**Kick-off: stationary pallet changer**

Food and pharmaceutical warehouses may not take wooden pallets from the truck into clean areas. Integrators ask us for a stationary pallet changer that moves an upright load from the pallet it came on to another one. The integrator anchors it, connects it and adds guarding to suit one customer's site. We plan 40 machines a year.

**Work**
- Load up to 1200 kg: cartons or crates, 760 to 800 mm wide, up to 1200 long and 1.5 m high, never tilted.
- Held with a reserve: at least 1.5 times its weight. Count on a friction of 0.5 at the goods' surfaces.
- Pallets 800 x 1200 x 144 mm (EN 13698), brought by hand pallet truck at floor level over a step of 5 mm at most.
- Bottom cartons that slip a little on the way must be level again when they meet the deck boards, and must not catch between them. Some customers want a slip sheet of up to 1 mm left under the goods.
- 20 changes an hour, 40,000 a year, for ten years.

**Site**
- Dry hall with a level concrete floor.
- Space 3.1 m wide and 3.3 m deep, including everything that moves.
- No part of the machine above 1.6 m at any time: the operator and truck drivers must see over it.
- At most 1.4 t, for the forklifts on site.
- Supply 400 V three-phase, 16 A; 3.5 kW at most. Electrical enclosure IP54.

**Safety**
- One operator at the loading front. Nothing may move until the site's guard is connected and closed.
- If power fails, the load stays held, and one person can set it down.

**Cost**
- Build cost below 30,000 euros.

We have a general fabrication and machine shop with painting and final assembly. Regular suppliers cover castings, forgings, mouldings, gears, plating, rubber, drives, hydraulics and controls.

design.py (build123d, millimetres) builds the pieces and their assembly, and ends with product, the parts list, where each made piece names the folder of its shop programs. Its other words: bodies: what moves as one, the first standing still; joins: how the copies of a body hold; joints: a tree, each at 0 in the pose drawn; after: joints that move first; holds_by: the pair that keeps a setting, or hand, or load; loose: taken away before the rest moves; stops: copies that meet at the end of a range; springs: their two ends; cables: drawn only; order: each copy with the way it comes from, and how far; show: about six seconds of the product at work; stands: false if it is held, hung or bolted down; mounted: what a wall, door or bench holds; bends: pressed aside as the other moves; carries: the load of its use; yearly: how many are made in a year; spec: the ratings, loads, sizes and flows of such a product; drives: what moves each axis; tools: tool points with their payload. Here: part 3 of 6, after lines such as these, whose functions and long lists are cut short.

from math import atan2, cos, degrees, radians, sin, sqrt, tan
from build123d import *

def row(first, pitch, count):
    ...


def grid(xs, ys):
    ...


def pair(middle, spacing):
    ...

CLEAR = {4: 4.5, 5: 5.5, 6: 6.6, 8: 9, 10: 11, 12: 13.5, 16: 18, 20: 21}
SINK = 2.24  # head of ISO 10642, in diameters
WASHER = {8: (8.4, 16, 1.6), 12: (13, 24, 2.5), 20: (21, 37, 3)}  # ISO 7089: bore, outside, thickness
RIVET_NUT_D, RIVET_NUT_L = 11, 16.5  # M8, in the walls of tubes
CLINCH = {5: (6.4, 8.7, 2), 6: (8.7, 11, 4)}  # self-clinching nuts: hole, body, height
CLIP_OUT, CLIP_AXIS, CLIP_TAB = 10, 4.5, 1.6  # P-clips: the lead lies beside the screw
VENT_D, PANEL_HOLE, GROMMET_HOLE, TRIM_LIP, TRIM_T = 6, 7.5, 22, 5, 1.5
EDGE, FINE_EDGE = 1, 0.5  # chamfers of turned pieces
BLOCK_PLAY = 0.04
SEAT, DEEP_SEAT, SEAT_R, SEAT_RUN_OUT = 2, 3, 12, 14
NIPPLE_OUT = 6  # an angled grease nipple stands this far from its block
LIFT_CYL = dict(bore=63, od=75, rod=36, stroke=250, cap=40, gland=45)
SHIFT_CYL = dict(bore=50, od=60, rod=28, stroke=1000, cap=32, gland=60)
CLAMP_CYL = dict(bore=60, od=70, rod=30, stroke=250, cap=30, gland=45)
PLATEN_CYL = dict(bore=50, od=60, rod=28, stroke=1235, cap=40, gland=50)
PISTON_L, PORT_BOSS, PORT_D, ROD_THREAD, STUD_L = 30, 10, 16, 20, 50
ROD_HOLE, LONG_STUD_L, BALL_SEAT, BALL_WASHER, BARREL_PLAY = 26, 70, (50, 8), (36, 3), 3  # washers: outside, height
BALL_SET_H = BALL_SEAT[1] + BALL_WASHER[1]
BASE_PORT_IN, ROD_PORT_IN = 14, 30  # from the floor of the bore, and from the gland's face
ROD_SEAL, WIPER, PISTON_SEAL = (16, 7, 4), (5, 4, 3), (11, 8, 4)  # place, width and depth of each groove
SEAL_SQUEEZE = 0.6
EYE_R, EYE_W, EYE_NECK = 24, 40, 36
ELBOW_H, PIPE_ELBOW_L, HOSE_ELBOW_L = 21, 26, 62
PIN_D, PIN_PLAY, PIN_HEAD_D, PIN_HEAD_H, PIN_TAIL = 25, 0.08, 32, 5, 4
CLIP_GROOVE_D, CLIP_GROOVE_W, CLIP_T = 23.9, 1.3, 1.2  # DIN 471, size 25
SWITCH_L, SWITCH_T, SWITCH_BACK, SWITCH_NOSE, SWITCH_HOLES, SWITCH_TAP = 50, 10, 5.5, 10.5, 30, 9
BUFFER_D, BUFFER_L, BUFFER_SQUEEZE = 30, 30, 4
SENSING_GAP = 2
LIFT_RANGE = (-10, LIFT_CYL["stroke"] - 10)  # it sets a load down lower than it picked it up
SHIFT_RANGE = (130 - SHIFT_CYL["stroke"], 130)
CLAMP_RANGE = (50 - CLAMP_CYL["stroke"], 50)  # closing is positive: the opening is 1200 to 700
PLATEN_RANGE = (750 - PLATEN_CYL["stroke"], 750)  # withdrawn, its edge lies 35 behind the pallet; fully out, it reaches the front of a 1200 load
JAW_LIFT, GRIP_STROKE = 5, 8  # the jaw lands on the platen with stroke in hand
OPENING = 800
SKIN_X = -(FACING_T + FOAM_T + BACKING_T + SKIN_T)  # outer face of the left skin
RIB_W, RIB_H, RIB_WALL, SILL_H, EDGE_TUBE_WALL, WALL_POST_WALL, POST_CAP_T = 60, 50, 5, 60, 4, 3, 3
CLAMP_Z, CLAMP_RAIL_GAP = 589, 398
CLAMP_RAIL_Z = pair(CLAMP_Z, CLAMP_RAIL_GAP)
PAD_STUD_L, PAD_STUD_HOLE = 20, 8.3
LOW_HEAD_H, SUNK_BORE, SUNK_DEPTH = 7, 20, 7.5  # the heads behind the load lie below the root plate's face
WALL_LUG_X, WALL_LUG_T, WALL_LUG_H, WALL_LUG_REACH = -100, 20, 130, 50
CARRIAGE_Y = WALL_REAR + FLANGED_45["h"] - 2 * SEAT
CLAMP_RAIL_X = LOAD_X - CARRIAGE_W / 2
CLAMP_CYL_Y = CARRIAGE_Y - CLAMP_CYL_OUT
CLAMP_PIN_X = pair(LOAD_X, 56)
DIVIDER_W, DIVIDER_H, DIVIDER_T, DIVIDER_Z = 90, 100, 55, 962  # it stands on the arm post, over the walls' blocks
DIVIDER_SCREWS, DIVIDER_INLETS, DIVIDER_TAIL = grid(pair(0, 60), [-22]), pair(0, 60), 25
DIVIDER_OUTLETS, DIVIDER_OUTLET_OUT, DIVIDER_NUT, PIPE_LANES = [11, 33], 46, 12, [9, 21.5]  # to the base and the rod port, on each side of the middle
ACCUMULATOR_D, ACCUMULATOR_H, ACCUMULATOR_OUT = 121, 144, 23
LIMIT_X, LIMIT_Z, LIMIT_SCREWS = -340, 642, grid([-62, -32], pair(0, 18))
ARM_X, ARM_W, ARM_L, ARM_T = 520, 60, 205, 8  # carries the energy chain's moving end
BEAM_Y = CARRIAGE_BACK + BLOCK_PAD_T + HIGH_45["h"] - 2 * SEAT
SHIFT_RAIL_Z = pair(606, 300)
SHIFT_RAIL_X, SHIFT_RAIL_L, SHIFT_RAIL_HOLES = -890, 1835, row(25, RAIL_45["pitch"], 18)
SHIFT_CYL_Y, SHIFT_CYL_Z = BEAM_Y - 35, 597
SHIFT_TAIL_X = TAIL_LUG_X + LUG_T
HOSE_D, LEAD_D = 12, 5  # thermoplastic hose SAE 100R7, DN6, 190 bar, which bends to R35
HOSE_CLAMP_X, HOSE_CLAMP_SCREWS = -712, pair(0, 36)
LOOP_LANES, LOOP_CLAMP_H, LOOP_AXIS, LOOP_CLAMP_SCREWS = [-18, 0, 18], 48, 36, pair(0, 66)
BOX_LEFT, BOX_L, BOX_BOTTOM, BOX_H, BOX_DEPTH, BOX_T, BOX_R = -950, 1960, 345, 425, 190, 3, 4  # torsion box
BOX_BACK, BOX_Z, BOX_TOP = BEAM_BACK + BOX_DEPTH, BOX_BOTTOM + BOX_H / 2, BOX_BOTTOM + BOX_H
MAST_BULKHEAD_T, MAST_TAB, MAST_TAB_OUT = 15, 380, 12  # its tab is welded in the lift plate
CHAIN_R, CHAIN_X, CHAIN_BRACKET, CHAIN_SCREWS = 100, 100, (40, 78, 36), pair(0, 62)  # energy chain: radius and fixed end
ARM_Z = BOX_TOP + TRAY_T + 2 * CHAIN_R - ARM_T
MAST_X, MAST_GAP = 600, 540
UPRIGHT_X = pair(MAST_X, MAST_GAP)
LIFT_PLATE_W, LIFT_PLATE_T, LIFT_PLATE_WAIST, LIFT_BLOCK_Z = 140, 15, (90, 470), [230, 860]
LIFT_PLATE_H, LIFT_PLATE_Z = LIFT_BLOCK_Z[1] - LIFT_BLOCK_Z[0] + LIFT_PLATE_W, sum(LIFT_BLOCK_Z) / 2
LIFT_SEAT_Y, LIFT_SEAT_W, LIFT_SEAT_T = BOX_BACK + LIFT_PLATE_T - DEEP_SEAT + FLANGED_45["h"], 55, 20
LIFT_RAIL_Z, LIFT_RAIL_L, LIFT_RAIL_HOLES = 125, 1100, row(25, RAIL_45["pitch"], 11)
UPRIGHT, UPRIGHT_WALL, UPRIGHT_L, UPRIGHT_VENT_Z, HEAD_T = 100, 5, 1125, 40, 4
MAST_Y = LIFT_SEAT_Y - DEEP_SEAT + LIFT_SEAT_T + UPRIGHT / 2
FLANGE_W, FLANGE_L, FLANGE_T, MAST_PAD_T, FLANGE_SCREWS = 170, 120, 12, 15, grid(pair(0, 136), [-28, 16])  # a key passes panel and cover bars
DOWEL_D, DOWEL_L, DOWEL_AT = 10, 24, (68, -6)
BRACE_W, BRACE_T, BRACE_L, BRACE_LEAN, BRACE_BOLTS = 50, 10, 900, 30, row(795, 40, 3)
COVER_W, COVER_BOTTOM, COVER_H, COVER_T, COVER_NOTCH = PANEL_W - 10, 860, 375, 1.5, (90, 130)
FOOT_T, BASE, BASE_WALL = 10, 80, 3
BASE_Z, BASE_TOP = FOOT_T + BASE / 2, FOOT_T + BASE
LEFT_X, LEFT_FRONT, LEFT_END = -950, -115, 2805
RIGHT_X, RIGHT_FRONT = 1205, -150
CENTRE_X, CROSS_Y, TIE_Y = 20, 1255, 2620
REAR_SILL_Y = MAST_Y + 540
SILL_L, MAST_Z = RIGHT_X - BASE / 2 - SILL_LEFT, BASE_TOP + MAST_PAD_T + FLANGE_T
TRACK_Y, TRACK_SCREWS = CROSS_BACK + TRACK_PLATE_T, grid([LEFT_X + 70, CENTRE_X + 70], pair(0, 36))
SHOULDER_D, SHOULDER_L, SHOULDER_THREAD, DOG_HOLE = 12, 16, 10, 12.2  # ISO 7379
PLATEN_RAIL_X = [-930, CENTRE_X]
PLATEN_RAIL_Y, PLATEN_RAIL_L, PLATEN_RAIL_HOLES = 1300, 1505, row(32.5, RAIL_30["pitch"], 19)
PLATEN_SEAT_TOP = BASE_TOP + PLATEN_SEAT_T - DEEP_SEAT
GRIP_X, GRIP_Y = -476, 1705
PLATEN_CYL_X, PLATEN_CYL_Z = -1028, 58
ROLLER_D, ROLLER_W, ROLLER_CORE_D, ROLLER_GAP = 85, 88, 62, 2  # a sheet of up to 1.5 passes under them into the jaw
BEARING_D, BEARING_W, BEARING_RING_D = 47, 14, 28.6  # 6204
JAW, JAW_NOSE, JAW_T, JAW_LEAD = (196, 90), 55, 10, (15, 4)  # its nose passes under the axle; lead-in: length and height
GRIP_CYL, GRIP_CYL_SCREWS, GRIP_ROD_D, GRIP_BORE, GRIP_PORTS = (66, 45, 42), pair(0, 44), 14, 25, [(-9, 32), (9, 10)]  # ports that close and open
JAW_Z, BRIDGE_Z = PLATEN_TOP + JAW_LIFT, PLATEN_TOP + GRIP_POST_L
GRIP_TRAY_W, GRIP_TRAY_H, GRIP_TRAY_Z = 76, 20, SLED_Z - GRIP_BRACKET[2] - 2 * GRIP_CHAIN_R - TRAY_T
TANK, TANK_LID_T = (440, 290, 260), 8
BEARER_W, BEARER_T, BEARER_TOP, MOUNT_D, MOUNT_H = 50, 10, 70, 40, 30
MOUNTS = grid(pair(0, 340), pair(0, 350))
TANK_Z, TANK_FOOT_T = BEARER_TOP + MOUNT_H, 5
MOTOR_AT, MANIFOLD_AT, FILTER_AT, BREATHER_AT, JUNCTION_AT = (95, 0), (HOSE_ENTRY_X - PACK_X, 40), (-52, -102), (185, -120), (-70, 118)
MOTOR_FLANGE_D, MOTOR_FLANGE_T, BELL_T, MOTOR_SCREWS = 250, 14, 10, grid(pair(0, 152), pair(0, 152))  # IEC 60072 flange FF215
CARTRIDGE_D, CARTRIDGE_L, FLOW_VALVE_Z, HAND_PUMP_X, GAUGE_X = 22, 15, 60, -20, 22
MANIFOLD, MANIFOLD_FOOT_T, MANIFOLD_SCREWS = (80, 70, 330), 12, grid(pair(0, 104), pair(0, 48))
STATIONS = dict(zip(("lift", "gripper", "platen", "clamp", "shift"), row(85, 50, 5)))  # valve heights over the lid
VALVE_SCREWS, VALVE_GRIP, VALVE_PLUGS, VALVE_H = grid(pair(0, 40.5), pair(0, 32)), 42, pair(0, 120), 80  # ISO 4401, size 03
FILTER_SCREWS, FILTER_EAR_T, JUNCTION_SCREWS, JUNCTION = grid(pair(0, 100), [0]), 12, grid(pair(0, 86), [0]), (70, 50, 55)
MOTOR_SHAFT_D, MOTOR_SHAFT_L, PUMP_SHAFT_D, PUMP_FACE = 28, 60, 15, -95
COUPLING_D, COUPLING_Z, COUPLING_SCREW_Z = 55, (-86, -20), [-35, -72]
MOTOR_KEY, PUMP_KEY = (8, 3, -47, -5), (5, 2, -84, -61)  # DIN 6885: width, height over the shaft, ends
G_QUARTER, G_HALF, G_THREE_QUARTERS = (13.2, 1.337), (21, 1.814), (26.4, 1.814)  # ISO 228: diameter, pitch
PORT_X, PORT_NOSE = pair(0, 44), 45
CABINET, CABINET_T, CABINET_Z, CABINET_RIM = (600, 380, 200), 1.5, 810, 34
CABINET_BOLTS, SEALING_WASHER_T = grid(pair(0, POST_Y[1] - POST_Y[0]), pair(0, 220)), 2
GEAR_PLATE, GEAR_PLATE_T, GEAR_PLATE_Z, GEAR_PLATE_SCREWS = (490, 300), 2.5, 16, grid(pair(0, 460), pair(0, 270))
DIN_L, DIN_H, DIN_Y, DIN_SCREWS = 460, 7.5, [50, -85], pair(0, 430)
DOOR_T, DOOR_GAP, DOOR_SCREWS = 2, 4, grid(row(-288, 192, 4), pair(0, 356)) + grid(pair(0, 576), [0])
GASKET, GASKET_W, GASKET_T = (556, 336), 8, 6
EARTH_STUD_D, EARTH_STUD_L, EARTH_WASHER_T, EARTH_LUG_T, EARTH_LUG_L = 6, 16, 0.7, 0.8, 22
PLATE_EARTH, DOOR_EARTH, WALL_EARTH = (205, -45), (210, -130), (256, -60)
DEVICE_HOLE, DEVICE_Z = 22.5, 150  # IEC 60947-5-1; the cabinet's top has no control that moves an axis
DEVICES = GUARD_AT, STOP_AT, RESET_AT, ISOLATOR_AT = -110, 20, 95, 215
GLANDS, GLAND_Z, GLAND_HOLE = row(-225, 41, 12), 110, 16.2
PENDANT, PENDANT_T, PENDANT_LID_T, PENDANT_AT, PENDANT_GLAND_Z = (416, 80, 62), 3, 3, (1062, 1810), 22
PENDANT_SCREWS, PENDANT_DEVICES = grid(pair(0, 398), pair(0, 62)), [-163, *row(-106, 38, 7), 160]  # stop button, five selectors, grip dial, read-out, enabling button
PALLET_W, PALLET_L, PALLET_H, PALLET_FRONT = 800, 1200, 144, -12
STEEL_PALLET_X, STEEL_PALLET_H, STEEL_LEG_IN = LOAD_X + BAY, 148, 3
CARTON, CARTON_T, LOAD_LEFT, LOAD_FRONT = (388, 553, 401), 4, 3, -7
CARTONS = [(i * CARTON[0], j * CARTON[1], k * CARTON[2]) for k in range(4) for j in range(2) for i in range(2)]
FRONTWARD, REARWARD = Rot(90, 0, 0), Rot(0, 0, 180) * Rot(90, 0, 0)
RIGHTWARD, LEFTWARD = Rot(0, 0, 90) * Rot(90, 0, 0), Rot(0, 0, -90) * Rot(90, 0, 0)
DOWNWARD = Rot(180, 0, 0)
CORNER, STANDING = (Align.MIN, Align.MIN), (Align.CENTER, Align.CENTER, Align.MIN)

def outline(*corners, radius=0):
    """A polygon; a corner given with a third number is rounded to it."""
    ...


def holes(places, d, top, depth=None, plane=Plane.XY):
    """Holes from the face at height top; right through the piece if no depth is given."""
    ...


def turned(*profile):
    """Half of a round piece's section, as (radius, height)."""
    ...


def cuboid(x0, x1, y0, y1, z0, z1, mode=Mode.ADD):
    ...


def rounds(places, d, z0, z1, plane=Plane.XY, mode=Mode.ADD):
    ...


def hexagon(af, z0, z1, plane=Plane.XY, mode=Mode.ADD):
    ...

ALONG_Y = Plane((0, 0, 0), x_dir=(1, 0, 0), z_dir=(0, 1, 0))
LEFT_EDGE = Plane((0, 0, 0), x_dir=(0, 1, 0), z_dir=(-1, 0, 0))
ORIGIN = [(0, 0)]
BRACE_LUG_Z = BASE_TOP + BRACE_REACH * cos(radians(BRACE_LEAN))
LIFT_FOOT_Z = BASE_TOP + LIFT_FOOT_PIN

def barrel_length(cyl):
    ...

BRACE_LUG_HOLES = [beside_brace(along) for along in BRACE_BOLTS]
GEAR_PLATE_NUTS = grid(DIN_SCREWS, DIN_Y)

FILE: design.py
def make_gear_plate():
    with BuildPart() as part:
        with BuildSketch():
            RectangleRounded(*GEAR_PLATE, 5)
        extrude(amount=GEAR_PLATE_T)
        holes(GEAR_PLATE_SCREWS, PANEL_HOLE, GEAR_PLATE_T)
        holes(GEAR_PLATE_NUTS, CLINCH[5][0], GEAR_PLATE_T)
        holes([PLATE_EARTH], EARTH_STUD_D, GEAR_PLATE_T)
    return part.part


def make_cabinet_door():
    """Screwed on, not hinged; it carries only its gasket and its earth stud."""
    with BuildPart() as part:
        with BuildSketch():
            RectangleRounded(*CABINET[:2], 4)
        extrude(amount=DOOR_T)
        holes(DOOR_SCREWS, PANEL_HOLE, DOOR_T)
        holes([DOOR_EARTH], EARTH_STUD_D, DOOR_T)
    return part.part


# ================================================================ bought parts
def make_cap_screw(d, length):
    """ISO 4762."""
    head, key = {4: (7, 3), 5: (8.5, 4), 6: (10, 5), 8: (13, 6), 12: (18, 10)}[d]
    with BuildPart() as part:
        revolve(turned((0, -length), (d / 2 - 0.5, -length), (d / 2, 0.5 - length), (d / 2, 0), (head / 2, 0), (head / 2, 0.9 * d), (head / 2 - 0.1 * d, d), (0, d)), Axis.Z)
        hexagon(key, 0.45 * d, d, mode=Mode.SUBTRACT)
    return part.part


def make_low_head_screw(length):
    """DIN 7984, M12."""
    with BuildPart() as part:
        revolve(turned((0, -length), (5.5, -length), (6, 0.5 - length), (6, 0), (9, 0), (9, LOW_HEAD_H - 1), (8, LOW_HEAD_H), (0, LOW_HEAD_H)), Axis.Z)
        hexagon(8, 2, LOW_HEAD_H, mode=Mode.SUBTRACT)
    return part.part


def make_shoulder_screw():
    """ISO 7379. Its origin is under the head."""
    r, core, end = SHOULDER_D / 2 - 0.01, SHOULDER_THREAD / 2, -2 * SHOULDER_L
    with BuildPart() as part:
        revolve(turned((0, end), (core - 0.5, end), (core, end + 0.5), (core, -SHOULDER_L), (r, -SHOULDER_L), (r, 0), (9, 0), (9, 8), (8, 9), (0, 9)), Axis.Z)
        hexagon(6, 4, 9, mode=Mode.SUBTRACT)
    return part.part


def make_button_screw(d, length):
    """ISO 7380."""
    head, h = {4: 7.6, 5: 9.5, 6: 10.5, 8: 14, 10: 17.5}[d], 0.55 * d
    with BuildPart() as part:
        with BuildSketch(Plane.XZ):
            with BuildLine():
                Polyline((0.35 * d, h), (0, h), (0, -length), (d / 2 - 0.5, -length), (d / 2, 0.5 - length), (d / 2, 0), (head / 2, 0), (head / 2, 0.15 * h))
                RadiusArc((head / 2, 0.15 * h), (0.35 * d, h), -d)
            make_face()
        revolve(axis=Axis.Z)
        hexagon(0.55 * d, 0.4 * h, h, mode=Mode.SUBTRACT)
    return part.part


def make_countersunk_screw(d, length):
    """ISO 10642."""
    with BuildPart() as part:
        revolve(turned((0, -length), (0.4 * d, -length), (d / 2, 0.1 * d - length), (d / 2, (1 - SINK) * d / 2), (SINK * d / 2, 0), (0, 0)), Axis.Z)
        hexagon(0.6 * d, -0.44 * d, 0, mode=Mode.SUBTRACT)
    return part.part


def make_set_screw(d, length):
    """ISO 4026."""
    with BuildPart() as part:
        revolve(turned((0, -length), (d / 2 - 0.6, -length), (d / 2, 0.6 - length), (d / 2, 0), (0, 0)), Axis.Z)
        hexagon(d / 2, -2, 0, mode=Mode.SUBTRACT)
    return part.part


def make_lock_nut(d):
    """ISO 7040."""
    af, h, top = {8: (13, 6.8, 9.2), 12: (18, 10.8, 14.4), 20: (30, 18, 24)}[d]
    with BuildPart() as part:
        hexagon(af, 0, h)
        edge = af * (1 / sqrt(3) - 0.5) * 0.8
        revolve(turned((0, 0), (af / 2, 0), (af / sqrt(3), edge), (af / sqrt(3), h - edge), (af / 2, h), (0, h)), Axis.Z, mode=Mode.INTERSECT)
        revolve(turned((0, h), (0.47 * af, h), (0.4 * af, top), (0, top)), Axis.Z)
        holes(ORIGIN, d, top)
    return part.part


def make_dowel():
    """ISO 2338."""
    with BuildPart() as part:
        Cylinder(DOWEL_D / 2, DOWEL_L, align=STANDING)
        chamfer(part.edges().filter_by(GeomType.CIRCLE), EDGE)
    return part.part


def make_washer(d):
    return make_ring(*WASHER[d])


def make_spherical_washer():
    """DIN 6319: conical seat G, which stands on z = 0, and washer C, drawn as one."""
    with BuildPart() as part:
        rounds(ORIGIN, BALL_SEAT[0], 0, BALL_SEAT[1])
        rounds(ORIGIN, BALL_WASHER[0], 0, BALL_SET_H)
        holes(ORIGIN, CLEAR[ROD_THREAD], BALL_SET_H)
    return part.part


def make_thin_nut(d, af, h):
    with BuildPart() as part:
        hexagon(af, 0, h)
        holes(ORIGIN, d, h)
    return part.part


def make_ring(bore, outside, length):
    with BuildPart() as part:
        Cylinder(outside / 2, length, align=STANDING)
        holes(ORIGIN, bore, length)
    return part.part


def make_grommet(bore, wall):
    """Its origin lies on the wall's outer face."""
    groove, lip = GROMMET_HOLE / 2, GROMMET_HOLE / 2 + 3
    with BuildPart() as part:
        revolve(turned((bore / 2, 3), (lip - 1, 3), (lip, 0), (groove, 0), (groove, -wall), (lip - 2, -wall), (groove, -wall - 3), (bore / 2, -wall - 3)), Axis.Z)
    return part.part


def make_edge_trim(slot, wall):
    """Lines a slot; its origin lies on the wall's outer face."""
    w, h, r = slot
    with BuildPart() as part:
        for grow, z0, z1 in ((TRIM_LIP, 0, TRIM_T), (0, -wall, 0), (1, -wall - TRIM_T, -wall)):
            with BuildSketch(Plane.XY.offset(z0)):
                RectangleRounded(w + 2 * grow, h + 2 * grow, r + grow)
                RectangleRounded(w - 2 * TRIM_T, h - 2 * TRIM_T, r - TRIM_T, mode=Mode.SUBTRACT)
            extrude(amount=z1 - z0)
    return part.part


def make_lead_clip():
    """P-clip. Its origin is its screw's hole, and the lead runs along X."""
    with BuildPart() as part:
        cuboid(-4.5, 4.5, -CLIP_OUT, 5, 0, CLIP_TAB)
        rounds([(-CLIP_OUT, CLIP_AXIS)], 2 * CLIP_AXIS - 0.4, -4.5, 4.5, Plane.YZ)
        holes([(-CLIP_OUT, CLIP_AXIS)], LEAD_D, 4.5, plane=Plane.YZ)
        holes(ORIGIN, CLEAR[4], CLIP_TAB, CLIP_TAB)
    return part.part


def make_rivet_nut():
    """Its origin is the middle of its flush head."""
    with BuildPart() as part:
        rounds(ORIGIN, RIVET_NUT_D, -RIVET_NUT_L, 0)
        holes(ORIGIN, 8, 0)
        holes(ORIGIN, CLEAR[8], 0, RIVET_NUT_L - 9)
    return part.part


def make_clinch_nut(d):
    """Its body stands on z = 0."""
    hole, body, h = CLINCH[d]
    with BuildPart() as part:
        rounds(ORIGIN, hole, -0.9, 0)
        rounds(ORIGIN, body, 0, h)
        holes(ORIGIN, d, h)
    return part.part


def make_weld_stud(d, length):
    """ISO 13918, standing on its flange."""
    with BuildPart() as part:
        revolve(turned((0, 0), (d / 2 + 0.5, 0), (d / 2 + 0.5, 0.6), (d / 2, 0.6), (d / 2, length - 0.6), (d / 2 - 0.6, length), (0, length)), Axis.Z)
    return part.part


def make_clinch_stud():
    with BuildPart() as part:
        Cylinder(EARTH_STUD_D / 2, EARTH_STUD_L, align=STANDING)
        chamfer(part.edges().sort_by(Axis.Z)[-1], 0.6)
    return part.part


def make_ring_lug():
    """Its crimp barrel points to +X."""
    with BuildPart() as part:
        Cylinder(6, EARTH_LUG_T, align=STANDING)
        cuboid(0, EARTH_LUG_L - 10, -2.5, 2.5, 0, EARTH_LUG_T)
        rounds([(0, 2.5)], 5, EARTH_LUG_L - 12, EARTH_LUG_L, Plane.YZ)
        holes(ORIGIN, EARTH_STUD_D + 0.4, EARTH_LUG_T)
    return part.part


def make_weld_screw():
    """DIN 34817. Its origin is under the head; the shank points up."""
    with BuildPart() as part:
        revolve(turned((0, -2.2), (9, -2.2), (9, 0), (4, 0), (4, PAD_STUD_L - 0.6), (3.4, PAD_STUD_L), (0, PAD_STUD_L)), Axis.Z)
    return part.part


def make_circlip():
    with BuildPart() as part:
        with BuildSketch():
            with Locations((0.7, 0)):
                Circle(CLIP_GROOVE_D / 2 + 2.6)
            Circle(CLIP_GROOVE_D / 2, mode=Mode.SUBTRACT)
            Rectangle(PIN_D, 4, align=(Align.MAX, Align.CENTER), mode=Mode.SUBTRACT)
        extrude(amount=CLIP_T)
    return part.part


def rail_section(rail, play=0):
    w, h = rail["w"] / 2, rail["h"]
    side = [(w + play, 0), (w + play, 0.3 * h + play), (0.72 * w + play, 0.45 * h + play), (0.72 * w + play, 0.6 * h - play), (w + play, 0.75 * h - play), (w + play, 0.92 * h + play), (0.87 * w + play, h + play)]
    with BuildSketch(Plane.YZ) as section:
        Polygon(*side, *[(-y, z) for y, z in reversed(side)], align=None)
    return section.sketch


def make_rail(rail, length, screws):
    with BuildPart() as part:
        extrude(rail_section(rail), length)
        with Locations(*[(x, 0, rail["h"]) for x in screws]):
            CounterBoreHole(rail["screw"] * 0.58, rail["bore"] / 2, rail["sunk"])
    return part.part


def make_rail_cap(rail):
    """Its origin is the middle of its face, flush with the rail's top."""
    with BuildPart() as part:
        rounds(ORIGIN, rail["bore"], -rail["cap"], 0)
        chamfer(part.edges().filter_by(GeomType.CIRCLE), 0.3)
    return part.part


def block_holes(block):
    return grid(*(pair(0, s) for s in block["holes"]))


def make_block(block, angled=False):
    """Its origin lies on the rail's seat; the grease nipple is at its -X end, and points up if it is angled."""
    body, end, h, waist = block["body"] / 2, block["length"] / 2, block["h"], block["waist"] / 2
    with BuildPart() as part:
        cuboid(-body, body, -waist, waist, block["gap"], h)
        cuboid(-body, body, -block["w"] / 2, block["w"] / 2, h - block["deep"] - 2, h)
        cuboid(-end, end, 1 - waist, waist - 1, block["gap"], h - 1.5)
        if angled:
            rounds([(0, h - 10)], 9, -end - NIPPLE_OUT - 5, -end, Plane.YZ)
            rounds([(-end - NIPPLE_OUT, 0)], 6, h - 10, h + 2)
        else:
            rounds([(0, h - 10)], 9, -end - 6, -end, Plane.YZ)
            rounds([(0, h - 10)], 6, -end - 13, -end - 6, Plane.YZ)
        extrude(rail_section(block["rail"], BLOCK_PLAY), end, both=True, mode=Mode.SUBTRACT)
        holes(block_holes(block), block["screw"], h, block["deep"])
    return part.part


def ports(cyl):
    """Heights of the base port and the rod port over the barrel's tail."""
    return [cyl["cap"] - BASE_PORT_IN, barrel_length(cyl) - ROD_PORT_IN]


def eye(z, toward, plane):
    """A cross tube at height z on a neck that points up or down; the pin lies square to the plane."""
    with BuildSketch(plane) as section:
        with Locations((0, z)):
            Circle(EYE_R)
            with Locations((0, toward * EYE_NECK / 2)):
                Rectangle(30, EYE_NECK)
            Circle(PIN_D / 2 + 0.05, mode=Mode.SUBTRACT)
    extrude(section.sketch, EYE_W / 2, both=True)


def make_barrel(cyl, pin=None):
    """Honed tube with welded base and screwed gland, along Z from its tail; ports toward +X. It ends in a stud or an eye."""
    r, bore, rod, floor, end = cyl["od"] / 2, cyl["bore"] / 2, cyl["rod"] / 2 + 0.05, cyl["cap"], barrel_length(cyl)
    gland, recess = end - cyl["gland"], 19
    with BuildPart() as part:
        revolve(turned((0, 0), (r - 2, 0), (r, 2), (r, end - 2), (r - 2, end), (0, end)), Axis.Z)
        rounds(grid([0], ports(cyl)), 24, 0, r + PORT_BOSS, Plane.YZ)
        revolve(turned((0, floor - 18), (recess, floor - 18), (recess, floor), (bore, floor), (bore, gland), (rod + 4, gland), (rod + 4, end - 24),
                       (rod, end - 24), (rod, end), (0, end)), Axis.Z, mode=Mode.SUBTRACT)
        for place, width, depth in (ROD_SEAL, WIPER):
            rounds(ORIGIN, cyl["rod"] + 2 * depth, end - place, end - place + width, mode=Mode.SUBTRACT)
        holes(grid([0], ports(cyl)), PORT_D, r + PORT_BOSS, 12, Plane.YZ)
        holes(grid([0], ports(cyl)), 6, r, r, Plane.YZ)
        if pin:
            eye(-EYE_NECK, 1, pin)
        else:
            rounds(ORIGIN, ROD_THREAD, -STUD_L, 0)
    return part.part


def make_piston_rod(cyl, length, pin=None, stud=STUD_L):
    """Chromed rod with piston and nut. Its origin is the piston's tail face; length reaches the shoulder."""
    bore, rod, (z, width, depth) = cyl["bore"] / 2 - 0.05, cyl["rod"] / 2, PISTON_SEAL
    root = cyl["bore"] / 2 - depth
    with BuildPart() as part:
        revolve(turned((0, 0), (bore, 0), (bore, z), (root, z), (root, z + width), (bore, z + width), (bore, PISTON_L), (rod, PISTON_L), (rod, length), (0, length)), Axis.Z)
        hexagon(27, -14, 0)
        if pin:
            eye(length + EYE_NECK, -1, pin)
        else:
            rounds(ORIGIN, ROD_THREAD, length, length + stud)
    return part.part


def make_gland_seal(cyl, groove):
    """A rod seal or a wiper, drawn into the rod by its squeeze. It stands in the barrel's coordinates."""
    place, width, depth = groove
    z, lip, heel = barrel_length(cyl) - place, cyl["rod"] / 2 - SEAL_SQUEEZE, cyl["rod"] / 2 + depth
    with BuildPart() as part:
        revolve(turned((lip, z), (lip + depth / 4, z), ((lip + heel) / 2, z + width / 2), (heel - depth / 4, z), (heel, z), (heel, z + width), (lip, z + width)), Axis.Z)
    return part.part


def make_piston_seal(cyl):
    """It stands in the rod's coordinates."""
    z, width, depth = PISTON_SEAL
    lip, heel = cyl["bore"] / 2 + SEAL_SQUEEZE, cyl["bore"] / 2 - depth
    with BuildPart() as part:
        revolve(turned((heel, z), (lip - depth / 2, z), (lip, z + width / 4), (lip, z + 3 * width / 4), (lip - depth / 2, z + width), (heel, z + width)), Axis.Z)
    return part.part


def make_elbow(reach):
    """Swivel elbow, M16 x 1.5 to ISO 9974; its branch points to +X and ends in a pipe nut or a crimped ferrule."""
    branch = Plane((0, 0, ELBOW_H), x_dir=(0, 1, 0), z_dir=(1, 0, 0))
    with BuildPart() as part:
        rounds(ORIGIN, PORT_D, -10, ELBOW_H + 9)
        hexagon(21, 0, 8)
        rounds(ORIGIN, 14, 0, PIPE_ELBOW_L, branch)
        hexagon(19, 12, PIPE_ELBOW_L, branch)
        if reach > PIPE_ELBOW_L:
            rounds(ORIGIN, 17, PIPE_ELBOW_L, reach, branch)
        holes(ORIGIN, 6, ELBOW_H + 3, ELBOW_H + 13)
        holes(ORIGIN, 6, reach, reach, branch)
    return part.part


HOLDING_VALVE_H = 38


def make_holding_valve():
    """Screws into the lift cylinder's base port; its hose tail points to +X."""
    with BuildPart() as part:
        rounds(ORIGIN, PORT_D, -10, 0)
        hexagon(30, 0, HOLDING_VALVE_H + 17)
        rounds([(0, HOLDING_VALVE_H)], 17, 0, HOSE_ELBOW_L, Plane.YZ)
        holes(ORIGIN, 6, HOLDING_VALVE_H + 3, HOLDING_VALVE_H + 13)
        holes([(0, HOLDING_VALVE_H)], 6, HOSE_ELBOW_L, HOSE_ELBOW_L, Plane.YZ)
    return part.part


CHAIN_TOP = ARM_Z + ARM_T + CHAIN_BRACKET[2] / 2  # the hoses leave the energy chain at this height, and so run level into the flow divider
DIVIDER_INLET_Z = CHAIN_TOP - DIVIDER_Z

def make_flow_divider():
    """Keeps the walls in step. The closing oil passes a pilot-operated check, the ports of accumulator and transducer, the divider, and a check for each wall.

    The two cartridges on its face are the accumulator's relief valve, and the screw that bleeds it and the grip off past the checks.
    """
    with BuildPart() as part:
        Box(DIVIDER_W, DIVIDER_H, DIVIDER_T, align=STANDING)
        rounds(grid(DIVIDER_INLETS, [DIVIDER_INLET_Z]), 15, -DIVIDER_TAIL, 0)
        rounds(grid([side * x for side in (-1, 1) for x in DIVIDER_OUTLETS], [DIVIDER_OUTLET_OUT]), 17, 0, DIVIDER_H / 2 + DIVIDER_NUT, Plane.XZ)
        holes(DIVIDER_SCREWS, CLEAR[6], DIVIDER_T)
        for x in pair(0, 44):
            hexagon(19, DIVIDER_T, DIVIDER_T + 14, Plane((x, 15, 0)))
        holes([(0, -ACCUMULATOR_OUT)], G_HALF[0], DIVIDER_H / 2, 15, ALONG_Y)
        rounds([(0, DIVIDER_INLET_Z)], G_QUARTER[0], 0, 12, mode=Mode.SUBTRACT)
    return part.part


def make_accumulator():
    """Welded diaphragm type. Its origin lies on the face that its G1/2 stud seats on; the gas valve is on top."""
    r, neck, cap = ACCUMULATOR_D / 2, 16, 14
    with BuildPart() as part:
        revolve(outline((0, neck), (r, neck, 48), (r, ACCUMULATOR_H - cap, 48), (0, ACCUMULATOR_H - cap)).moved(FRONTWARD), Axis.Z)
        hexagon(32, 0, neck + 4)
        rounds(ORIGIN, 28, ACCUMULATOR_H - cap - 4, ACCUMULATOR_H)
        rounds(ORIGIN, G_HALF[0], -12, 0)
    return part.part


def make_limit_switch():
    """Inductive switch in a clamp block; it senses the wall's lug at the open end."""
    tip = WALL_LUG_X + CLAMP_RANGE[0] - SENSING_GAP - LIMIT_X
    with BuildPart() as part:
        cuboid(-17, 17, -14, 14, 0, 28)
        cuboid(-70, -17, -15, 15, 0, 3)
        rounds([(0, 16)], 10, 17, tip, Plane.YZ)
        cuboid(2, 12, 14, 26, 10, 22)
        cuboid(-55, 2, 19, 25, 12, 20)
        rounds([(-55, 22)], 13, 10, 22)
        holes(LIMIT_SCREWS, CLEAR[5], 3)
    return part.part


def make_end_switch():
    """Flat inductive switch. Its origin lies between its screws; it senses toward -Y."""
    with BuildPart() as part:
        cuboid(-SWITCH_L / 2, SWITCH_L / 2, -SWITCH_NOSE, SWITCH_BACK, 0, SWITCH_T)
        chamfer(part.edges().filter_by(Axis.Z), 1)
        holes(grid(pair(0, SWITCH_HOLES), [0]), CLEAR[4], SWITCH_T)
    return part.part


def make_buffer():
    with BuildPart() as part:
        Cylinder(BUFFER_D / 2, BUFFER_L, align=STANDING)
        fillet(part.edges().sort_by(Axis.Z)[-1], 4)
        rounds(ORIGIN, 8, -14, 0)
    return part.part


def make_hose_clamp():
    """DIN 3015 clamp; the hose runs along X."""
    with BuildPart() as part:
        Box(30, 54, 45, align=STANDING)
        chamfer(part.edges().filter_by(Axis.X).group_by(Axis.Z)[-1], 2)
        holes([(0, BEAM_Y - SHIFT_CYL_Y)], HOSE_D, 15, plane=Plane.YZ)
        holes(grid([0], HOSE_CLAMP_SCREWS), CLEAR[6], 45)
    return part.part


def make_loop_clamp():
    with BuildPart() as part:
        Box(30, 84, LOOP_CLAMP_H, align=STANDING)
        holes(grid(LOOP_LANES, [LOOP_AXIS]), HOSE_D, 15, plane=Plane.YZ)
        holes(grid([0], LOOP_CLAMP_SCREWS), CLEAR[6], LOOP_CLAMP_H)
    return part.part


def make_chain_bracket(size, lanes, hose, screws):
    """Ends an energy chain, and grips its hoses and leads, which run along X."""
    length, _, h = size
    with BuildPart() as part:
        Box(*size, align=STANDING)
        holes(grid(lanes, [h / 2]), hose, length / 2, plane=Plane.YZ)
        holes(grid([0], screws), CLEAR[6], h)
    return part.part


TIED_HOSE = (-36, -12)  # beside the platen cylinder's axis


def make_cable_tie():
    with BuildPart() as part:
        for grow, mode in ((1.5, Mode.ADD), (0, Mode.SUBTRACT)):
            with BuildSketch():
                with BuildLine():
                    CenterArc((0, 0), PLATEN_CYL["od"] / 2 + grow, 0, 360)
                    CenterArc(TIED_HOSE, HOSE_D / 2 + 1 + grow, 0, 360)
                make_hull()
            extrude(amount=7, mode=mode)
    return part.part


def make_roller_core():
    """Pallet-truck load roller: a steel core with two bearing seats."""
    with BuildPart() as part:
        Cylinder(ROLLER_CORE_D / 2, ROLLER_W)
        Hole(BEARING_D / 2 - 3)
        for top in (BEARING_W - ROLLER_W / 2, ROLLER_W / 2):
            holes(ORIGIN, BEARING_D - 0.015, top, BEARING_W)  # N7
    return part.part


def make_roller_tyre():
    with BuildPart() as part:
        Cylinder(ROLLER_D / 2, ROLLER_W)
        fillet(part.edges().filter_by(GeomType.CIRCLE), 3)
        Hole(ROLLER_CORE_D / 2)
    return part.part


GRIP_PISTON_Z, GRIP_PISTON_L = 18, 10


def make_gripper_cylinder():
    """Short-stroke block cylinder; its origin is its underside, and its hose nipples point to the rear."""
    with BuildPart() as part:
        Box(*GRIP_CYL, align=STANDING)
        chamfer(part.edges().filter_by(Axis.Z), 2)
        rounds([(x, -z) for x, z in GRIP_PORTS], 14, 0, 50, ALONG_Y)
        rounds(ORIGIN, GRIP_BORE, GRIP_PISTON_Z - GRIP_STROKE, GRIP_PISTON_Z + GRIP_PISTON_L, mode=Mode.SUBTRACT)
        holes(ORIGIN, GRIP_ROD_D + 0.1, GRIP_PISTON_Z, GRIP_PISTON_Z)
        holes(grid(GRIP_CYL_SCREWS, [0]), 6, GRIP_CYL[2], 14)
    return part.part


def make_gripper_rod():
    shoulder = JAW_Z + JAW_T - BRIDGE_Z + GRIP_CYL[2]
    with BuildPart() as part:
        rounds(ORIGIN, GRIP_BORE - 0.1, GRIP_PISTON_Z, GRIP_PISTON_Z + GRIP_PISTON_L)
        rounds(ORIGIN, GRIP_ROD_D, shoulder, GRIP_PISTON_Z)
        rounds(ORIGIN, 8, shoulder - JAW_T + 1, shoulder)  # set in the jaw with thread lock
    return part.part


# ---------------------------------------------------------------- power pack
PUMP_OUTLET, MANIFOLD_PORTS = (-55, -140), pair(0, 40)
LID_TAPS = [(size, x + at[0], y + at[1]) for size, at, screws in ((12, MOTOR_AT, MOTOR_SCREWS), (8, MANIFOLD_AT, MANIFOLD_SCREWS), (8, FILTER_AT, FILTER_SCREWS), (5, JUNCTION_AT, JUNCTION_SCREWS))
            for x, y in screws]
CARTRIDGE_Z = [FLOW_VALVE_Z, STATIONS["clamp"], STATIONS["gripper"]]  # flow valve, grip valve and the gripper's checks, in the manifold's right side
VALVE_TAPS = [(x, z + dz) for z in STATIONS.values() for x, dz in VALVE_SCREWS]


def make_rubber_mount():
    with BuildPart() as part:
        Cylinder(MOUNT_D / 2, MOUNT_H, align=STANDING)
        rounds(ORIGIN, 8, -BEARER_T, MOUNT_H + 18)
    return part.part


def make_oil_tank():
    w, length, h = TANK
    top = h + TANK_LID_T
    with BuildPart() as part:
        with BuildSketch():
            RectangleRounded(w, length, 20)
        extrude(amount=h)
        with BuildSketch(Plane.XY.offset(3)):
            RectangleRounded(w - 5, length - 5, 17.5)
        extrude(amount=h - 3, mode=Mode.SUBTRACT)
        with BuildSketch(Plane.XY.offset(h)):
            RectangleRounded(w + 16, length + 16, 24)
        extrude(amount=TANK_LID_T)
        for x, y in MOUNTS:
            cuboid(x - 25, x + 25, *sorted((y * 0.82, y * 1.12)), 0, TANK_FOOT_T)
        holes(MOUNTS, CLEAR[10], TANK_FOOT_T, TANK_FOOT_T)
        for size, x, y in LID_TAPS:
            rounds([(x, y)], 2 * size, top - 2 * size, top)
            holes([(x, y)], size, top, 2 * size)
        for at, d in ((MOTOR_AT, 160), (FILTER_AT, 50), (BREATHER_AT, G_THREE_QUARTERS[0]), *[((MANIFOLD_AT[0] + x, MANIFOLD_AT[1]), 16) for x in MANIFOLD_PORTS]):
            holes([at], d, top, TANK_LID_T)
        rounds([(0, -h * 0.7)], 40, length / 2, length / 2 + 8, ALONG_Y)  # sight glass
        rounds([(0, -20)], 22, length / 2, length / 2 + 10, ALONG_Y)  # drain plug
    return part.part


def make_gear_pump():
    """Bell housing, pump and suction strainer, hanging in the tank from the lid's top."""
    with BuildPart() as part:
        revolve(turned((0, BELL_T), (MOTOR_FLANGE_D / 2, BELL_T), (MOTOR_FLANGE_D / 2, 0), (79, 0), (79, -20), (50, PUMP_FACE), (0, PUMP_FACE)), Axis.Z)
        revolve(turned((0, BELL_T), (72, BELL_T), (72, -20), (45, PUMP_FACE + 6), (0, PUMP_FACE + 6)), Axis.Z, mode=Mode.SUBTRACT)
        holes(MOTOR_SCREWS, CLEAR[12], BELL_T, BELL_T)
        holes(grid([0], COUPLING_SCREW_Z), 10, 80, 80, Plane.YZ)  # for the key
        with BuildSketch(Plane.XY.offset(PUMP_FACE)):
            SlotOverall(-2 * PUMP_OUTLET[0], 84)
        extrude(amount=PUMP_FACE)
        rounds([(30, 0)], 45, -245, 2 * PUMP_FACE)
        holes(ORIGIN, PUMP_SHAFT_D + 0.1, 0, 180)
        rounds(ORIGIN, 36.2, PUMP_OUTLET[1] - 10.1, PUMP_OUTLET[1] + 10.1, mode=Mode.SUBTRACT)
    return part.part


KEY_TOPS = [MOTOR_SHAFT_D / 2 + MOTOR_KEY[1], PUMP_SHAFT_D / 2 + PUMP_KEY[1]]


def shaft_key(d, key, dz=0):
    w, over, z0, z1 = key
    cuboid(0, d / 2 + over, -w / 2, w / 2, z0 + dz, z1 + dz)


def make_pump_shaft():
    with BuildPart() as part:
        shaft_key(PUMP_SHAFT_D, PUMP_KEY)
        rounds(ORIGIN, PUMP_SHAFT_D, -175, BELL_T - MOTOR_SHAFT_L - 8)
        rounds(ORIGIN, 36, PUMP_OUTLET[1] - 10, PUMP_OUTLET[1] + 10)
    return part.part


def make_pump_coupling():
    """Jaw coupling, drawn as one piece; each hub is keyed, and a set screw bears on its key."""
    with BuildPart() as part:
        rounds(ORIGIN, COUPLING_D, *COUPLING_Z)
        holes(ORIGIN, PUMP_SHAFT_D, 0)
        holes(ORIGIN, MOTOR_SHAFT_D, BELL_T, MOTOR_SHAFT_L + 2)
        for d, (w, over, *_), floor in ((MOTOR_SHAFT_D, MOTOR_KEY, BELL_T - MOTOR_SHAFT_L - 2), (PUMP_SHAFT_D, PUMP_KEY, COUPLING_Z[0])):
            cuboid(0, d / 2 + over + 0.3, -w / 2, w / 2, floor, COUPLING_Z[1], Mode.SUBTRACT)
        holes(grid([0], COUPLING_SCREW_Z), 6, COUPLING_D / 2, COUPLING_D / 2, Plane.YZ)
    return part.part


MOTOR_BOX_Z, MOTOR_BOX_W, ROTOR_D, ROTOR_Z = 190, 100, 98, (90, 210)


def make_pump_motor():
    """IEC frame 100, flange B5, with its terminal box toward +X."""
    flange, half = MOTOR_FLANGE_D / 2, MOTOR_BOX_W / 2
    with BuildPart() as part:
        revolve(turned((0, 0), (flange, 0), (flange, MOTOR_FLANGE_T), (72, MOTOR_FLANGE_T), (82, 45), (82, 250), (95, 250), (95, 320), (78, 340), (0, 340)), Axis.Z)
        holes(MOTOR_SCREWS, CLEAR[12], MOTOR_FLANGE_T, MOTOR_FLANGE_T)
        with BuildSketch(Plane.XY.offset(50)):
            with PolarLocations(86, 24):
                Rectangle(16, 4)
        extrude(amount=195)
        cuboid(75, 135, -half, half, MOTOR_BOX_Z - half, MOTOR_BOX_Z + half)
        rounds(ORIGIN, MOTOR_SHAFT_D + 0.1, 0, 300, mode=Mode.SUBTRACT)
        rounds(ORIGIN, ROTOR_D + 1, ROTOR_Z[0] - 0.2, ROTOR_Z[1] + 0.2, mode=Mode.SUBTRACT)
    return part.part


def make_motor_rotor():
    with BuildPart() as part:
        rounds(ORIGIN, MOTOR_SHAFT_D, -MOTOR_SHAFT_L, 295)
        shaft_key(MOTOR_SHAFT_D, MOTOR_KEY, -BELL_T)
        rounds(ORIGIN, ROTOR_D, *ROTOR_Z)
    return part.part


def make_valve_manifold():
    """Five stations with relief, reducing and counterbalance cartridges; hose tails toward the front."""
    w, depth, h = MANIFOLD
    tails = grid(PORT_X, STATIONS.values())
    with BuildPart() as part:
        Box(w, depth, h, align=STANDING)
        Box(w + 44, depth, MANIFOLD_FOOT_T, align=STANDING)
        holes(MANIFOLD_SCREWS, CLEAR[8], MANIFOLD_FOOT_T)
        rounds(tails, 17, depth / 2, depth / 2 + PORT_NOSE, Plane.XZ)
        rounds(grid([0], [35, STATIONS["platen"], STATIONS["shift"]]), 24, -w / 2 - 40, -w / 2, Plane.YZ)
        holes([(x, -z) for x, z in VALVE_TAPS], 5, depth / 2, 12, ALONG_Y)
        holes([(GAUGE_X, 0)], G_QUARTER[0], h, 14)
        holes([(HAND_PUMP_X, 0)], CARTRIDGE_D, h, CARTRIDGE_L + 3)
        holes(grid([0], CARTRIDGE_Z), CARTRIDGE_D, w / 2, CARTRIDGE_L + 3, Plane.YZ)
        holes([(0, -STATIONS["lift"])], G_QUARTER[0], w / 2, 14, LEFT_EDGE)  # for the lift transducer
    return part.part


FLOW_COIL_D, FLOW_COIL_Z = 36, (20, 62)


def make_proportional_valve():
    """A cartridge with its coil. The flow valve sets each axis's speed and ramps, and spills the rest to the tank; the grip valve sets the clamps' pressure."""
    with BuildPart() as part:
        rounds(ORIGIN, CARTRIDGE_D, -CARTRIDGE_L, 0)
        hexagon(25, 0, FLOW_COIL_Z[0])
        rounds(ORIGIN, FLOW_COIL_D, *FLOW_COIL_Z)
    return part.part


def make_check_cartridge():
    """Locks both of the gripper's lines, so that its jaw stays open or shut while the pump stands."""
    with BuildPart() as part:
        rounds(ORIGIN, CARTRIDGE_D, -CARTRIDGE_L, 0)
        hexagon(25, 0, 16)
    return part.part


def make_hand_pump():
    """Cartridge with its lever upright. With a valve's push pin it moves any axis while the power is off."""
    with BuildPart() as part:
        rounds(ORIGIN, CARTRIDGE_D, -CARTRIDGE_L, 0)
        hexagon(27, 0, 30)
        rounds(ORIGIN, 22, 30, 85)
        rounds(ORIGIN, 14, 85, 260)
        rounds(ORIGIN, 22, 260, 350)
    return part.part


def make_solenoid_valve():
    """ISO 4401 size 03, with two coils, their plugs and their push pins. It stands on its port face."""
    with BuildPart() as part:
        cuboid(-34, 34, -22.5, 22.5, 0, 50)
        rounds([(0, 26)], 43, -95, 95, Plane.YZ)
        rounds([(0, 26)], 8, -98, 98, Plane.YZ)
        for x in VALVE_PLUGS:
            cuboid(x - 14, x + 14, -14, 14, 40, VALVE_H)
        with Locations(*[(x, y, 50) for x, y in VALVE_SCREWS]):
            CounterBoreHole(CLEAR[5] / 2, 4.75, 50 - VALVE_GRIP)
    return part.part


def make_pressure_gauge():
    with BuildPart() as part:
        rounds(ORIGIN, G_QUARTER[0], -11, 0)
        hexagon(17, 0, 25)
        rounds([(0, 52)], 63, -14, 14, Plane.YZ)
    return part.part


TRANSDUCER_L = 60


def make_pressure_transducer():
    with BuildPart() as part:
        rounds(ORIGIN, G_QUARTER[0], -11, 0)
        hexagon(24, 0, 30)
        rounds(ORIGIN, 24, 30, TRANSDUCER_L)
    return part.part


def make_return_filter():
    with BuildPart() as part:
        revolve(turned((0, -150), (24, -150), (24, 0), (38, 0), (38, 34), (33, 48), (0, 48)), Axis.Z)
        with BuildSketch():
            SlotCenterToCenter(2 * FILTER_SCREWS[1][0], 22)
        extrude(amount=FILTER_EAR_T)
        holes(FILTER_SCREWS, CLEAR[8], FILTER_EAR_T)
    return part.part


def make_filler_breather():
    r = G_THREE_QUARTERS[0] / 2
    with BuildPart() as part:
        revolve(turned((0, -12), (r, -12), (r, 0), (17, 0), (17, 22), (23, 22), (23, 42), (19, 48), (0, 48)), Axis.Z)
    return part.part


def make_junction_box():
    with BuildPart() as part:
        Box(*JUNCTION, align=STANDING)
        fillet(part.edges().filter_by(Axis.Z), 6)
        with BuildSketch():
            SlotCenterToCenter(2 * JUNCTION_SCREWS[1][0], 14)
        extrude(amount=3)
        holes(JUNCTION_SCREWS, CLEAR[5], 3)
    return part.part


# ---------------------------------------------------------------- cabinet
INLET_AT = (-90, 110)  # on the rear side: height and depth


def make_enclosure():
    """Lies on its back, open toward +Z; +Y is up and +X the rear."""
    w, h, depth = CABINET
    t, rim = CABINET_T, CABINET_RIM
    with BuildPart() as part:
        Box(w, h, depth, align=STANDING)
        fillet(part.edges().filter_by(Axis.Z), 4)
        cuboid(t - w / 2, w / 2 - t, t - h / 2, h / 2 - t, t, depth - 2 * t, Mode.SUBTRACT)  # the rim is doubled
        cuboid(rim - w / 2, w / 2 - rim, rim - h / 2, h / 2 - rim, t, depth, Mode.SUBTRACT)
        rounds(DOOR_SCREWS, 14, depth - 15, depth + DOOR_GAP)
        rounds(GEAR_PLATE_SCREWS, 14, t, GEAR_PLATE_Z)
        holes(DOOR_SCREWS, 6, depth + DOOR_GAP, 14)
        holes(GEAR_PLATE_SCREWS, 6, GEAR_PLATE_Z, 12)
        holes(CABINET_BOLTS, CLEAR[10], t, t)
        holes(grid(GLANDS, [GLAND_Z]), GLAND_HOLE, h / 2, t, Plane.XZ)
        holes(grid(DEVICES, [-DEVICE_Z]), DEVICE_HOLE, h / 2, t, ALONG_Y)
        holes([WALL_EARTH], EARTH_STUD_D, t, t)
        holes([INLET_AT], 40.5, w / 2, t, Plane.YZ)
    return part.part


def make_door_gasket():
    """Drawn free; the door's bosses set its squeeze to a third."""
    w, h = GASKET
    with BuildPart() as part:
        with BuildSketch():
            RectangleRounded(w, h, GASKET_W + 2)
            RectangleRounded(w - 2 * GASKET_W, h - 2 * GASKET_W, 2, mode=Mode.SUBTRACT)
        extrude(amount=GASKET_T)
    return part.part


def make_din_rail():
    """EN 60715, 35 x 7.5."""
    with BuildPart() as part:
        cuboid(-DIN_L / 2, DIN_L / 2, -13.5, 13.5, 0, DIN_H)
        cuboid(-DIN_L / 2, DIN_L / 2, -17.5, 17.5, DIN_H - 1, DIN_H)
        cuboid(-DIN_L / 2, DIN_L / 2, -12.5, 12.5, 1, DIN_H, Mode.SUBTRACT)
        holes(grid(DIN_SCREWS, [0]), CLEAR[5] + 0.7, 1)
    return part.part


def make_rail_gear(w, h, depth):
    """A housing with terminal shoulders whose foot clips round the rail. Its origin lies on the rail's face."""
    with BuildPart() as part:
        cuboid(-w / 2, w / 2, -h / 2, h / 2, -4, 0.7 * depth)
        cuboid(-w / 2, w / 2, -0.3 * h, 0.3 * h, 0, depth)
        cuboid(-w / 2, w / 2, -17.5, 17.5, -1, 0, Mode.SUBTRACT)
        cuboid(-w / 2, w / 2, -17, 17, -4, 0, Mode.SUBTRACT)
    return part.part


def make_panel_device(bezel, head, height):
    """A 22 mm device; its origin lies on the panel's outer face."""
    with BuildPart() as part:
        rounds(ORIGIN, 22, -16, 0)
        rounds(ORIGIN, 19, -45, -16)
        rounds(ORIGIN, bezel, 0, 8)
        if head:
            rounds(ORIGIN, 18, 8, height - 14)
            rounds(ORIGIN, head, height - 14, height)
            fillet(part.edges().sort_by(Axis.Z)[-1], 4)
        else:
            cuboid(-4, 4, 2 - bezel / 2, bezel / 2 - 2, 8, height)
    return part.part


def make_read_out():
    with BuildPart() as part:
        rounds(ORIGIN, 22, -16, 0)
        rounds(ORIGIN, 19, -45, -16)
        with BuildSketch():
            RectangleRounded(30, 30, 3)
        extrude(amount=10)
    return part.part


def make_guard_socket():
    with BuildPart() as part:
        rounds(ORIGIN, 22, -16, 0)
        rounds(ORIGIN, 19, -45, -16)
        rounds(ORIGIN, 30, 0, 6)
        rounds(ORIGIN, 15, 6, 18)
        holes(ORIGIN, 11, 18, 10)
    return part.part


def make_pendant_box():
    """It lies on its back; its lead leaves at +X."""
    length, w, h = PENDANT
    t = PENDANT_T
    with BuildPart() as part:
        Box(*PENDANT, align=STANDING)
        fillet(part.edges().filter_by(Axis.Z), 6)
        cuboid(t - length / 2, length / 2 - t, t - w / 2, w / 2 - t, t, h, Mode.SUBTRACT)
        rounds(PENDANT_SCREWS, 14, t, h)
        holes(PENDANT_SCREWS, 4, h, 12)
        holes([(0, PENDANT_GLAND_Z)], GLAND_HOLE, length / 2, t, Plane.YZ)
    return part.part


def make_pendant_lid():
    with BuildPart() as part:
        with BuildSketch():
            RectangleRounded(*PENDANT[:2], 6)
        extrude(amount=PENDANT_LID_T)
        holes(grid(PENDANT_DEVICES, [0]), DEVICE_HOLE, PENDANT_LID_T)
        holes(PENDANT_SCREWS, CLEAR[4], PENDANT_LID_T)
    return part.part


def make_cable_gland():
    with BuildPart() as part:
        rounds(ORIGIN, 16, -8, 0)
        hexagon(19, 0, 3.5)
        revolve(turned((0, 3.5), (7.6, 3.5), (7.6, 5.5), (10.5, 5.5), (10.5, 19), (7.6, 25), (0, 25)), Axis.Z)
        holes(ORIGIN, 10, 25)
    return part.part


def make_mains_inlet():
    """IEC 60309, 16 A, five poles."""
    with BuildPart() as part:
        rounds(ORIGIN, 40, -20, 0)
        rounds(ORIGIN, 72, 0, 8)
        rounds(ORIGIN, 62, 8, 62)
        holes(ORIGIN, 56, 62, 38)
        with Locations((0, 0, 24)), PolarLocations(15, 5):
            Cylinder(2.5, 34, align=STANDING)
    return part.part


# ---------------------------------------------------------------- workpieces
def make_wooden_pallet():
    """EN 13698-1. Its origin is its front left corner."""
    board, outer, middle = 22, 100, 145
    lanes = [(0, outer), ((PALLET_W - middle) / 2, (PALLET_W + middle) / 2), (PALLET_W - outer, PALLET_W)]
    deck = [(0, middle), (186, 286), lanes[1], (PALLET_W - 286, PALLET_W - 186), (PALLET_W - middle, PALLET_W)]
    with BuildPart() as part:
        for x0, x1 in lanes:
            cuboid(x0, x1, 0, PALLET_L, 0, board)
        for y in row(0, (PALLET_L - middle) / 2, 3):
            for x0, x1 in lanes:
                cuboid(x0, x1, y, y + middle, board, PALLET_H - 2 * board)
            cuboid(0, PALLET_W, y, y + middle, PALLET_H - 2 * board, PALLET_H - board)
        for x0, x1 in deck:
            cuboid(x0, x1, 0, PALLET_L, PALLET_H - board, PALLET_H)
    return part.part


def make_metal_pallet():
    """Five slats in a frame, on two runners. Its origin is the middle of its front."""
    deck, end, leg, gap, half = STEEL_PALLET_H - 30, 88, 75, 60, PALLET_W / 2
    with BuildPart() as part:
        cuboid(-half, half, 0, PALLET_L, deck, STEEL_PALLET_H)
        for x in row(-1.5 * 192, 192, 4):
            cuboid(x - gap / 2, x + gap / 2, end, PALLET_L - end, deck, STEEL_PALLET_H, Mode.SUBTRACT)
        for x in (5 - half, half - 5 - leg):
            cuboid(x, x + leg, STEEL_LEG_IN, PALLET_L - STEEL_LEG_IN, 0, 25)
            for y in row(STEEL_LEG_IN, (PALLET_L - leg) / 2 - STEEL_LEG_IN, 3):
                cuboid(x, x + leg, y, y + leg, 25, deck)
    return part.part


def make_carton_load():
    """Sixteen cartons in four layers. Its origin is its front left corner."""
    with BuildPart() as carton:
        Box(*CARTON, align=Align.MIN)
        chamfer(carton.edges(), CARTON_T)
        cuboid(*(end for size in CARTON for end in (CARTON_T, size - CARTON_T)), Mode.SUBTRACT)
    with BuildPart() as part:
        with Locations(*CARTONS):
            add(carton.part)
    return part.part


# ================================================================ places
def facing(origin, x_dir, z_dir):
    return Plane(origin, x_dir=x_dir, z_dir=z_dir).location


def both_walls(x, thickness=0):
    """Where a layer of the left wall begins, and where its mirror image in the right wall does."""
    return [x, OPENING - x - thickness]


def on_ports(barrel, cyl, turns):
    return [barrel * Pos(cyl["od"] / 2 + PORT_BOSS, 0, z) * Rot(0, 90, 0) * Rot(0, 0, turn) for z, turn in zip(ports(cyl), turns)]


def on_face(place, spots, height):
    return [place * Pos(x, y, height) for x, y in spots]


OUTWARD = [LEFTWARD, RIGHTWARD]
TUBE_X = both_walls(SKIN_X - RIB_W / 2)
FEET = [(LEFT_X, 1400, 0), (LEFT_X, LEFT_END - BASE / 2, 180), (RIGHT_X, 1150, 0), (RIGHT_X, REAR_SILL_Y, 0), (CENTRE_X, LEFT_END - BASE / 2, 0), (140, CROSS_Y, 90), (RIGHT_X, 40, 0)]
MAST_FEET = [(x, y, turn) for y, turn in ((MAST_Y - (UPRIGHT - BASE) / 2, -90), (REAR_SILL_Y, 90)) for x in UPRIGHT_X]
LIFT_RAILS = [facing((x, LIFT_SEAT_Y, LIFT_RAIL_Z), (0, 0, 1), (0, -1, 0)) for x in UPRIGHT_X]
SHIFT_RAILS = [Pos(SHIFT_RAIL_X, BEAM_Y + SEAT, z) * FRONTWARD for z in SHIFT_RAIL_Z]
CLAMP_RAILS = [Pos(CLAMP_RAIL_X, CARRIAGE_Y + SEAT, z) * FRONTWARD for z in CLAMP_RAIL_Z]
PLATEN_RAILS = [Pos(x, PLATEN_RAIL_Y, PLATEN_SEAT_TOP) * Rot(0, 0, 90) for x in PLATEN_RAIL_X]
MAST_FACE = MAST_Y - UPRIGHT / 2 + 2 * UPRIGHT_WALL
MAST_COVER = Pos(MAST_X, MAST_FACE, COVER_BOTTOM) * FRONTWARD
MAST_FLANGES = [Pos(x, MAST_Y, MAST_Z - FLANGE_T) for x in UPRIGHT_X]
MAST_SIDES = pair(MAST_X, MAST_GAP + UPRIGHT)
BRACE_BOLT_SEATS = [Pos(x, MAST_Y + UPRIGHT / 2 + y, BRACE_LUG_Z + z) * way for x, way in zip(MAST_SIDES, OUTWARD) for y, z in BRACE_LUG_HOLES]
BRACE_NUT_SEATS = [seat * Pos(0, 0, -BRACE_T) * DOWNWARD for seat in BRACE_BOLT_SEATS]
LIFT_RIBS = [Pos(x, BOX_BACK, z) * RIGHTWARD * Rot(turn, 0, 0) * Pos(0, 0, -MAST_BULKHEAD_T / 2) for x in UPRIGHT_X for z, turn in ((BOX_BOTTOM, 180), (BOX_TOP, 0))]
TRACK_FACE, GRIP_TRAY = Pos(0, TRACK_Y, BASE_Z), Pos(GRIP_X, TRACK_Y, GRIP_TRAY_Z) * Rot(0, 0, 90)
LIFT_PLATES = [Pos(x, BOX_BACK + LIFT_PLATE_T, LIFT_PLATE_Z) * FRONTWARD for x in UPRIGHT_X]
LIFT_BARREL = facing((MAST_X, MAST_Y, LIFT_FOOT_Z + EYE_NECK), (0, 1, 0), (0, 0, 1))
SHIFT_BARREL = facing((SHIFT_TAIL_X, SHIFT_CYL_Y, SHIFT_CYL_Z), (0, 0, 1), (1, 0, 0))
CLAMP_BARRELS = [facing((x + side * EYE_NECK, CLAMP_CYL_Y, CLAMP_Z), (0, 0, 1), (side, 0, 0)) for x, side in zip(CLAMP_PIN_X, (-1, 1))]
PLATEN_BARREL = facing((PLATEN_CYL_X, LEFT_FRONT, PLATEN_CYL_Z), (-1, 0, 0), (0, 1, 0))
LIFT_PISTON, SHIFT_PISTON = LIFT_CYL["cap"] - LIFT_RANGE[0], SHIFT_CYL["cap"] - SHIFT_RANGE[0]
CLAMP_PISTON, PLATEN_PISTON = CLAMP_CYL["cap"] + CLAMP_RANGE[1], PLATEN_CYL["cap"] - PLATEN_RANGE[0]
